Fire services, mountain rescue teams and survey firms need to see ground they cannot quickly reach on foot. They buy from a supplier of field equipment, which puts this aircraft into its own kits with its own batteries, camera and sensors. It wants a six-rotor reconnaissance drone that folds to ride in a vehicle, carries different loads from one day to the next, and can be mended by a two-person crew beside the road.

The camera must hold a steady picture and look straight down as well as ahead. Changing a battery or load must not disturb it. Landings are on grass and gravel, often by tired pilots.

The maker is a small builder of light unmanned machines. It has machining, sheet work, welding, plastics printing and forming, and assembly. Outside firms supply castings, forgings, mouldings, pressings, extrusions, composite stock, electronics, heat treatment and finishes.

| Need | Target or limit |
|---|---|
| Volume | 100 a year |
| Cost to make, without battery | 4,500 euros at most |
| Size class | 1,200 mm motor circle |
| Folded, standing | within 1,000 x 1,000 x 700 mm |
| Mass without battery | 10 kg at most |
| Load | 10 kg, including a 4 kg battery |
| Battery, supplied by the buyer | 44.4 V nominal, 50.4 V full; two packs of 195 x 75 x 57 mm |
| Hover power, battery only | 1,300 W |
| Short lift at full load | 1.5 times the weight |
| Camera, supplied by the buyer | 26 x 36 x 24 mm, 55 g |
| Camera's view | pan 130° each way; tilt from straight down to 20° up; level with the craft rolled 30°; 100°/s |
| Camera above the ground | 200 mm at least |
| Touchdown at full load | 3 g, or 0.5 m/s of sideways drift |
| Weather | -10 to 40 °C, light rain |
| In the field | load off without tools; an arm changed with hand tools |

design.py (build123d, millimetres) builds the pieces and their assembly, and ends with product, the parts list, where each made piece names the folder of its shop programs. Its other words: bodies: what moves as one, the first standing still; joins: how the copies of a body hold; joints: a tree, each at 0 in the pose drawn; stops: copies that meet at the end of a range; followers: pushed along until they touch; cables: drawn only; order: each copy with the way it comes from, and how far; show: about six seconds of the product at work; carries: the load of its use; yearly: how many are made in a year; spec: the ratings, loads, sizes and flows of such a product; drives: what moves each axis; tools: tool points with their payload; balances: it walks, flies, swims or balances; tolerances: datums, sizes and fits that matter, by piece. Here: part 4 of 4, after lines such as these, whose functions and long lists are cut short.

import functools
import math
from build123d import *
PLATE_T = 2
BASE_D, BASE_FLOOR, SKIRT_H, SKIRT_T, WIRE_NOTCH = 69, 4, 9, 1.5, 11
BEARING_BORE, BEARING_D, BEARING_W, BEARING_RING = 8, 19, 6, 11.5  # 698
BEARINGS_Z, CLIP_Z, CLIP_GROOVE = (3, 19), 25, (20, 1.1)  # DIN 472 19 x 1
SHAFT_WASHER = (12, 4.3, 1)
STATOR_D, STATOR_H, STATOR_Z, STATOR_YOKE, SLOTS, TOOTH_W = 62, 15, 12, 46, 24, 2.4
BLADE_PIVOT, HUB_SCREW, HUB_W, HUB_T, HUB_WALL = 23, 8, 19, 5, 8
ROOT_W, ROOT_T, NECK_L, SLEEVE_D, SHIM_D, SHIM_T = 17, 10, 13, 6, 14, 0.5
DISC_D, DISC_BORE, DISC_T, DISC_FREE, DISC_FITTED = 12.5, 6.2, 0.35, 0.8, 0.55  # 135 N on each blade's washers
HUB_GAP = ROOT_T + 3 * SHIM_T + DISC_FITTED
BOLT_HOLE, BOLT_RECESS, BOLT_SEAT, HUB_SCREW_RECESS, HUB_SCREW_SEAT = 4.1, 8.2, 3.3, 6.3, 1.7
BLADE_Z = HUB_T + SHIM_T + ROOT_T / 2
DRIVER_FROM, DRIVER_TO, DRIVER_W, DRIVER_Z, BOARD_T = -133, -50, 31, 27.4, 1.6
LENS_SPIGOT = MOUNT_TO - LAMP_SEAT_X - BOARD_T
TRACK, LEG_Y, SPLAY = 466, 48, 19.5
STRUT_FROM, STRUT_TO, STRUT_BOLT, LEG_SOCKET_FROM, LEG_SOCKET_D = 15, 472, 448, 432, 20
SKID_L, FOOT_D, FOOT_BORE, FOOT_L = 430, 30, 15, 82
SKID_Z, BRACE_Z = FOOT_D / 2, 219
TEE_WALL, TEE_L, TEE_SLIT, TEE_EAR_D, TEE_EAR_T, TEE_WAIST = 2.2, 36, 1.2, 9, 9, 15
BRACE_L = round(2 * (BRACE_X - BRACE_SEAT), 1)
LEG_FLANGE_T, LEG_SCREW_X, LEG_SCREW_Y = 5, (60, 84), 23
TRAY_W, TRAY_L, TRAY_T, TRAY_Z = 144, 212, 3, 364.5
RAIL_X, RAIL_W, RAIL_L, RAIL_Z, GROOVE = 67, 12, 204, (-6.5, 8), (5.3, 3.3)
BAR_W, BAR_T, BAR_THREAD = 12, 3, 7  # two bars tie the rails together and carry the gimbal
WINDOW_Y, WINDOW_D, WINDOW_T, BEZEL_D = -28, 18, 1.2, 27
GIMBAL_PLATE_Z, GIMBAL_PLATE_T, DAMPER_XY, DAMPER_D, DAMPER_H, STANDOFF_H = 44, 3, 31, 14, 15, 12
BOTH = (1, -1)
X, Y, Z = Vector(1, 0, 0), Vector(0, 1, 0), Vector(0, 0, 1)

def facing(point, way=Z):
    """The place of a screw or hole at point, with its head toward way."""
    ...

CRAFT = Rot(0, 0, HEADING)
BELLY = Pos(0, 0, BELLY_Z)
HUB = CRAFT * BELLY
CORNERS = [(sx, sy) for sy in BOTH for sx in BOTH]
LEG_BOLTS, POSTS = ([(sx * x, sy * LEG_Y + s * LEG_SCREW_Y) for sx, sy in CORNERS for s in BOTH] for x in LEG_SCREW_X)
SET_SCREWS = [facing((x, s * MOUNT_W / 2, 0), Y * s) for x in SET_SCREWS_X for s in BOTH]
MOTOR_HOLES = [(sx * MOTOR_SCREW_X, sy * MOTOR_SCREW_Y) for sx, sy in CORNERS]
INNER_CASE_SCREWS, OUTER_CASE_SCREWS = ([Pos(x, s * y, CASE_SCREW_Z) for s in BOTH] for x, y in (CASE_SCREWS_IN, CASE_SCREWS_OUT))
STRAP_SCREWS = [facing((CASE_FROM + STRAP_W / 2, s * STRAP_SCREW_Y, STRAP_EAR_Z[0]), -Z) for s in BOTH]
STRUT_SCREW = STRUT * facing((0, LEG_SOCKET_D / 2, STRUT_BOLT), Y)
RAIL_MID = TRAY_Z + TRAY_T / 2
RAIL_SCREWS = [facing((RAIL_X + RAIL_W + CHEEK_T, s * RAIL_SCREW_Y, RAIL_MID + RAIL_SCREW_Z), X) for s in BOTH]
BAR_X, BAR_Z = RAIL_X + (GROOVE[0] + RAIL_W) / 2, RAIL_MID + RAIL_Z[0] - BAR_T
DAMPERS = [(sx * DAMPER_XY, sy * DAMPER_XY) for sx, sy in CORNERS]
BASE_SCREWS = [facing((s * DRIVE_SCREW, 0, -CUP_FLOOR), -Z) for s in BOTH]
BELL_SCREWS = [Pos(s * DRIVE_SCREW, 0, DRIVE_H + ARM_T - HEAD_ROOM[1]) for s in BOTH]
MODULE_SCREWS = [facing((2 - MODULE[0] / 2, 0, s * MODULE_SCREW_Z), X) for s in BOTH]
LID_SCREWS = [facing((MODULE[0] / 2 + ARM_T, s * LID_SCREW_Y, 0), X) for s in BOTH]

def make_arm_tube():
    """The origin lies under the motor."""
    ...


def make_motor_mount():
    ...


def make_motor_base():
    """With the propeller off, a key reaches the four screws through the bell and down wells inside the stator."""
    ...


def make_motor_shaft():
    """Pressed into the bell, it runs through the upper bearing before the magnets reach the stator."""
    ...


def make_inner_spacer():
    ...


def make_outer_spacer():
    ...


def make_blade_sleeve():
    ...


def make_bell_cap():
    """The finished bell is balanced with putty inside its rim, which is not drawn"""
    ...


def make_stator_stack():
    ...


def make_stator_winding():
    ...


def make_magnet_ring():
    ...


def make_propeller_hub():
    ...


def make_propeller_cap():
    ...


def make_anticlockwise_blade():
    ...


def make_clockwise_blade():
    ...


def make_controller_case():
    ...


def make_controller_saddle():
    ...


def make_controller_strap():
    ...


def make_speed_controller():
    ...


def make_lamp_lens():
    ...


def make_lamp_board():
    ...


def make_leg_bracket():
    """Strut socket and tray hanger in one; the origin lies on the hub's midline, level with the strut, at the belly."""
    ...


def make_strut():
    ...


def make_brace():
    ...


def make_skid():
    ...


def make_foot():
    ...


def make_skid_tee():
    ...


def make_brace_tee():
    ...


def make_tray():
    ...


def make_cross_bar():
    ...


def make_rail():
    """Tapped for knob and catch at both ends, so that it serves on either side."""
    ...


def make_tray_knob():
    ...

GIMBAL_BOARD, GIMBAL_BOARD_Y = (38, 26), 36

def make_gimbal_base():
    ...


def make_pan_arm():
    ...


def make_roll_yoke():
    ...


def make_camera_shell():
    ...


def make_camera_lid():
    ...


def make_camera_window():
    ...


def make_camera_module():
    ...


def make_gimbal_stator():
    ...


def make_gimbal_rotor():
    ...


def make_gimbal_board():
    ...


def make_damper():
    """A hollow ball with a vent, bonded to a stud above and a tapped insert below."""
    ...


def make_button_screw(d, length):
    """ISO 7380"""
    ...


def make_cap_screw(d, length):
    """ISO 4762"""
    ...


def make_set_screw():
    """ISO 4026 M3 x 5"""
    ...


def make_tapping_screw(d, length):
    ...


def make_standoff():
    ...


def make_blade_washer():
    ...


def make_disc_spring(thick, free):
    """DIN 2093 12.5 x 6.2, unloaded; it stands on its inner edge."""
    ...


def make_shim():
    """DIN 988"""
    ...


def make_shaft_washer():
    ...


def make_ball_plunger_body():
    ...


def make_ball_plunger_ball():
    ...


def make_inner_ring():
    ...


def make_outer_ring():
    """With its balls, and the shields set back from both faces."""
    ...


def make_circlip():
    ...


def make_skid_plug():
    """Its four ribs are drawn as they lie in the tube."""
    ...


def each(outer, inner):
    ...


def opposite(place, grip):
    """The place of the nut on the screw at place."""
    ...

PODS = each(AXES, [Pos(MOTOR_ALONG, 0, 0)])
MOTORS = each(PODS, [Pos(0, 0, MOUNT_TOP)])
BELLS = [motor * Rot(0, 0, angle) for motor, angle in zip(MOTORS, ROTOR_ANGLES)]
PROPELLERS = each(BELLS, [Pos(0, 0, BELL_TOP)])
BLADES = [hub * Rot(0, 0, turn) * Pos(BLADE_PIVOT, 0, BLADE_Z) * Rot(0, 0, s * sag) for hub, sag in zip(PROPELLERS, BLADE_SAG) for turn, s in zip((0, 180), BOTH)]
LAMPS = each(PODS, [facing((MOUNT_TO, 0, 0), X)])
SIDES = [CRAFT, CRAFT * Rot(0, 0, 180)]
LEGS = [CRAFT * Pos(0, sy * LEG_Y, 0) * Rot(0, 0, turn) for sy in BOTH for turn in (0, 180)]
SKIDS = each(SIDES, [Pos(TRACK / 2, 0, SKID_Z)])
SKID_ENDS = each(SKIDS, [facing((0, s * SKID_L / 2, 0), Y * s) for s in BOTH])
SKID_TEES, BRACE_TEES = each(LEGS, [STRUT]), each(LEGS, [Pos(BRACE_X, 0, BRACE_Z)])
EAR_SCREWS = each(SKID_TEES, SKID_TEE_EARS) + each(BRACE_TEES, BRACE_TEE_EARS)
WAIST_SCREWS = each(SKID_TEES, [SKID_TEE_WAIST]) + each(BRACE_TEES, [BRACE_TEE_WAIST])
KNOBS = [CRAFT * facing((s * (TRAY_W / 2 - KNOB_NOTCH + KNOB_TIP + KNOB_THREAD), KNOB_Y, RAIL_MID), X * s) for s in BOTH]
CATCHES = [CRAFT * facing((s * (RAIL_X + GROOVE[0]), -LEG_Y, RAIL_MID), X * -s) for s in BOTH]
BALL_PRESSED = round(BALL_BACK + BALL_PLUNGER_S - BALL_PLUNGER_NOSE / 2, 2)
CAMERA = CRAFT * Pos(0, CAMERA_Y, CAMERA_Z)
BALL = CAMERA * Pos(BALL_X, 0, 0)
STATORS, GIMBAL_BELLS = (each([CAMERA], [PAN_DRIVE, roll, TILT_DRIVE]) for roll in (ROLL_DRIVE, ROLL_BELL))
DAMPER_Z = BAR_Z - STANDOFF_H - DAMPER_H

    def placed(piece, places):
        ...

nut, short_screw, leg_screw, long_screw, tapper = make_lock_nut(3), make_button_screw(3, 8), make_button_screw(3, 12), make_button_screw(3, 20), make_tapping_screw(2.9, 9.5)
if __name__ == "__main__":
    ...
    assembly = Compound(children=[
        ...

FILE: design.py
        *placed(make_arm_tube(), PODS),  # Arm tube
        *placed(make_motor_mount(), PODS),  # Motor mount
        *placed(make_set_screw(), each(PODS, SET_SCREWS)),  # Mount screw
        *placed(make_motor_base(), MOTORS),  # Motor base
        *placed(make_cap_screw(3, 10), each(MOTORS, [Pos(*at, BASE_FLOOR) for at in MOTOR_HOLES])),  # Motor screw
        *placed(make_outer_ring(), each(MOTORS, [Pos(0, 0, z) for z in BEARINGS_Z])),  # Bearing outer ring
        *placed(make_inner_ring(), each(MOTORS, [Pos(0, 0, z) for z in BEARINGS_Z])),  # Bearing inner ring
        *placed(make_outer_spacer(), each(MOTORS, [Pos(0, 0, BEARINGS_Z[0] + BEARING_W)])),  # Outer spacer
        *placed(make_inner_spacer(), each(MOTORS, [Pos(0, 0, BEARINGS_Z[0] + BEARING_W)])),  # Inner spacer
        *placed(make_circlip(), each(MOTORS, [Pos(0, 0, CLIP_Z)])),  # Circlip
        *placed(make_stator_stack(), each(MOTORS, [Pos(0, 0, STATOR_Z)])),  # Stator stack
        *placed(make_stator_winding(), each(MOTORS, [Pos(0, 0, STATOR_Z)])),  # Stator winding
        *placed(make_motor_shaft(), BELLS),  # Motor shaft
        *placed(make_magnet_ring(), BELLS),  # Magnet ring
        *placed(make_bell_cap(), BELLS),  # Bell cap
        *placed(make_shaft_washer(), each(BELLS, [facing((0, 0, BEARINGS_Z[0]), -Z)])),  # Shaft washer
        *placed(make_button_screw(4, 10), each(BELLS, [facing((0, 0, BEARINGS_Z[0] - SHAFT_WASHER[2]), -Z)])),  # Shaft screw
        *placed(make_propeller_hub(), PROPELLERS),  # Propeller hub
        *placed(make_propeller_cap(), each(PROPELLERS, [Pos(0, 0, HUB_T + HUB_GAP)])),  # Propeller cap
        *placed(make_button_screw(3, 25), each(PROPELLERS, [Pos(s * HUB_SCREW, 0, HUB_T + HUB_GAP + HUB_SCREW_SEAT) for s in BOTH])),  # Hub screw
        *placed(make_blade_sleeve(), each(BLADES, [Pos(0, 0, HUB_T - BLADE_Z)])),  # Blade sleeve
        *placed(make_blade_washer(), each(BLADES, [Pos(0, 0, HUB_T - BLADE_Z), Pos(0, 0, ROOT_T / 2)])),  # Blade washer
        *placed(make_shim(), each(BLADES, [Pos(0, 0, ROOT_T / 2 + SHIM_T)])),  # Blade shim
        *placed(make_disc_spring(DISC_T, DISC_FREE), each(BLADES, [Pos(0, 0, ROOT_T / 2 + 2 * SHIM_T)])),  # Blade spring
        *placed(make_button_screw(4, 20), each(BLADES, [Pos(0, 0, HUB_T - BLADE_Z + HUB_GAP + BOLT_SEAT)])),  # Blade bolt
        *placed(make_anticlockwise_blade(), [place for i, place in enumerate(BLADES) if i // 2 % 2 == 0]),  # Anticlockwise blade
        *placed(make_clockwise_blade(), [place for i, place in enumerate(BLADES) if i // 2 % 2 == 1]),  # Clockwise blade
        *placed(make_controller_saddle(), PODS),  # Controller saddle
        *placed(make_controller_strap(), PODS),  # Controller strap
        *placed(make_tapping_screw(2.2, 13), each(PODS, STRAP_SCREWS)),  # Strap screw
        *placed(make_speed_controller(), PODS),  # Speed controller
        *placed(make_controller_case(), PODS),  # Controller case
        *placed(make_cap_screw(3, 16), each(PODS, OUTER_CASE_SCREWS)),  # Case screw
        *placed(make_tapping_screw(2.9, 16), each(PODS, INNER_CASE_SCREWS)),  # Saddle screw
        *placed(make_lamp_board(), each(LAMPS, [Pos(0, 0, -LENS_SPIGOT - BOARD_T)])),  # Lamp board
        *placed(make_lamp_lens(), LAMPS),  # Lamp lens
        *placed(make_leg_bracket(), each(LEGS, [BELLY])),  # Leg bracket
        *placed(leg_screw, each(LEGS, [BELLY * facing((x, s * LEG_SCREW_Y, -LEG_FLANGE_T), -Z) for x in LEG_SCREW_X for s in BOTH])),  # Leg screw
        *placed(nut, [HUB * Pos(*at, PLATE_T) for at in LEG_BOLTS]),  # Leg nut
        *placed(make_strut(), SKID_TEES),  # Strut
        *placed(make_button_screw(3, 25), each(LEGS, [STRUT_SCREW])),  # Strut bolt
        *placed(nut, each(LEGS, [opposite(STRUT_SCREW, LEG_SOCKET_D)])),  # Strut nut
        *placed(make_brace(), [CRAFT * facing((-BRACE_L / 2, s * LEG_Y, BRACE_Z), X) for s in BOTH]),  # Brace
        *placed(make_brace_tee(), BRACE_TEES),  # Brace tee
        *placed(make_skid(), each(SKIDS, [facing((0, -SKID_L / 2, 0), Y)])),  # Skid
        *placed(make_skid_tee(), SKID_TEES),  # Skid tee
        *placed(make_button_screw(3, 14), EAR_SCREWS),  # Ear screw
        *placed(nut, [opposite(place, TEE_EAR_T) for place in EAR_SCREWS]),  # Ear nut
        *placed(long_screw, WAIST_SCREWS),  # Waist screw
        *placed(nut, [opposite(place, TEE_WAIST) for place in WAIST_SCREWS]),  # Waist nut
        *placed(make_foot(), each(SKID_ENDS, [Pos(0, 0, -FOOT_L)])),  # Foot
        *placed(make_skid_plug(), SKID_ENDS),  # Skid plug
        *placed(make_rail(), each(SIDES, [Pos(RAIL_X, 0, RAIL_MID)])),  # Rail
        *placed(leg_screw, each(LEGS, RAIL_SCREWS)),  # Rail screw
        CRAFT * Pos(0, 0, TRAY_Z) * make_tray(),  # Tray-1
        *placed(make_ball_plunger_body(), CATCHES),  # Tray catch
        *placed(make_ball_plunger_ball(), each(CATCHES, [Pos(0, 0, -BALL_PRESSED)])),  # Catch ball
        *placed(make_tray_knob(), KNOBS),  # Tray knob
        *placed(make_cross_bar(), [CRAFT * Pos(0, s * DAMPER_XY, BAR_Z) for s in BOTH]),  # Cross bar
        *placed(make_standoff(), [CRAFT * Pos(*at, BAR_Z - STANDOFF_H) for at in DAMPERS]),  # Gimbal standoff
        *placed(make_damper(), [CRAFT * Pos(*at, DAMPER_Z) for at in DAMPERS]),  # Damper
        *placed(short_screw, [CRAFT * facing((*at, DAMPER_Z - GIMBAL_PLATE_T), -Z) for at in DAMPERS]),  # Damper screw
        *placed(short_screw, [CRAFT * Pos(*at, BAR_Z + BAR_T) for at in DAMPERS] + [CRAFT * facing((sx * BAR_X, sy * DAMPER_XY, BAR_Z), -Z) for sx, sy in CORNERS]),  # Bar screw
        CAMERA * make_gimbal_base(),  # Gimbal base-1
        CAMERA * Pos(0, GIMBAL_BOARD_Y, GIMBAL_PLATE_Z + GIMBAL_PLATE_T) * make_gimbal_board(),  # Gimbal controller-1
        *placed(make_gimbal_stator(), STATORS),  # Gimbal stator
        *placed(make_gimbal_rotor(), GIMBAL_BELLS),  # Gimbal rotor
        *placed(make_button_screw(2.5, 8), each(STATORS, BASE_SCREWS) + each([BALL], LID_SCREWS)),  # Gimbal screw
        *placed(make_button_screw(2.5, 6), each(GIMBAL_BELLS, BELL_SCREWS)),  # Flange screw
        CAMERA * make_pan_arm(),  # Pan arm-1
        CAMERA * make_roll_yoke(),  # Roll yoke-1
        BALL * make_camera_shell(),  # Camera shell-1
        BALL * make_camera_module(),  # Camera module-1
        *placed(make_tapping_screw(2.2, 9.5), each([BALL], MODULE_SCREWS)),  # Camera screw
        BALL * make_camera_lid(),  # Camera lid-1
        BALL * facing((0, WINDOW_Y + WINDOW_T + 0.8, 0), -Y) * make_camera_window(),  # Camera window-1
    ])
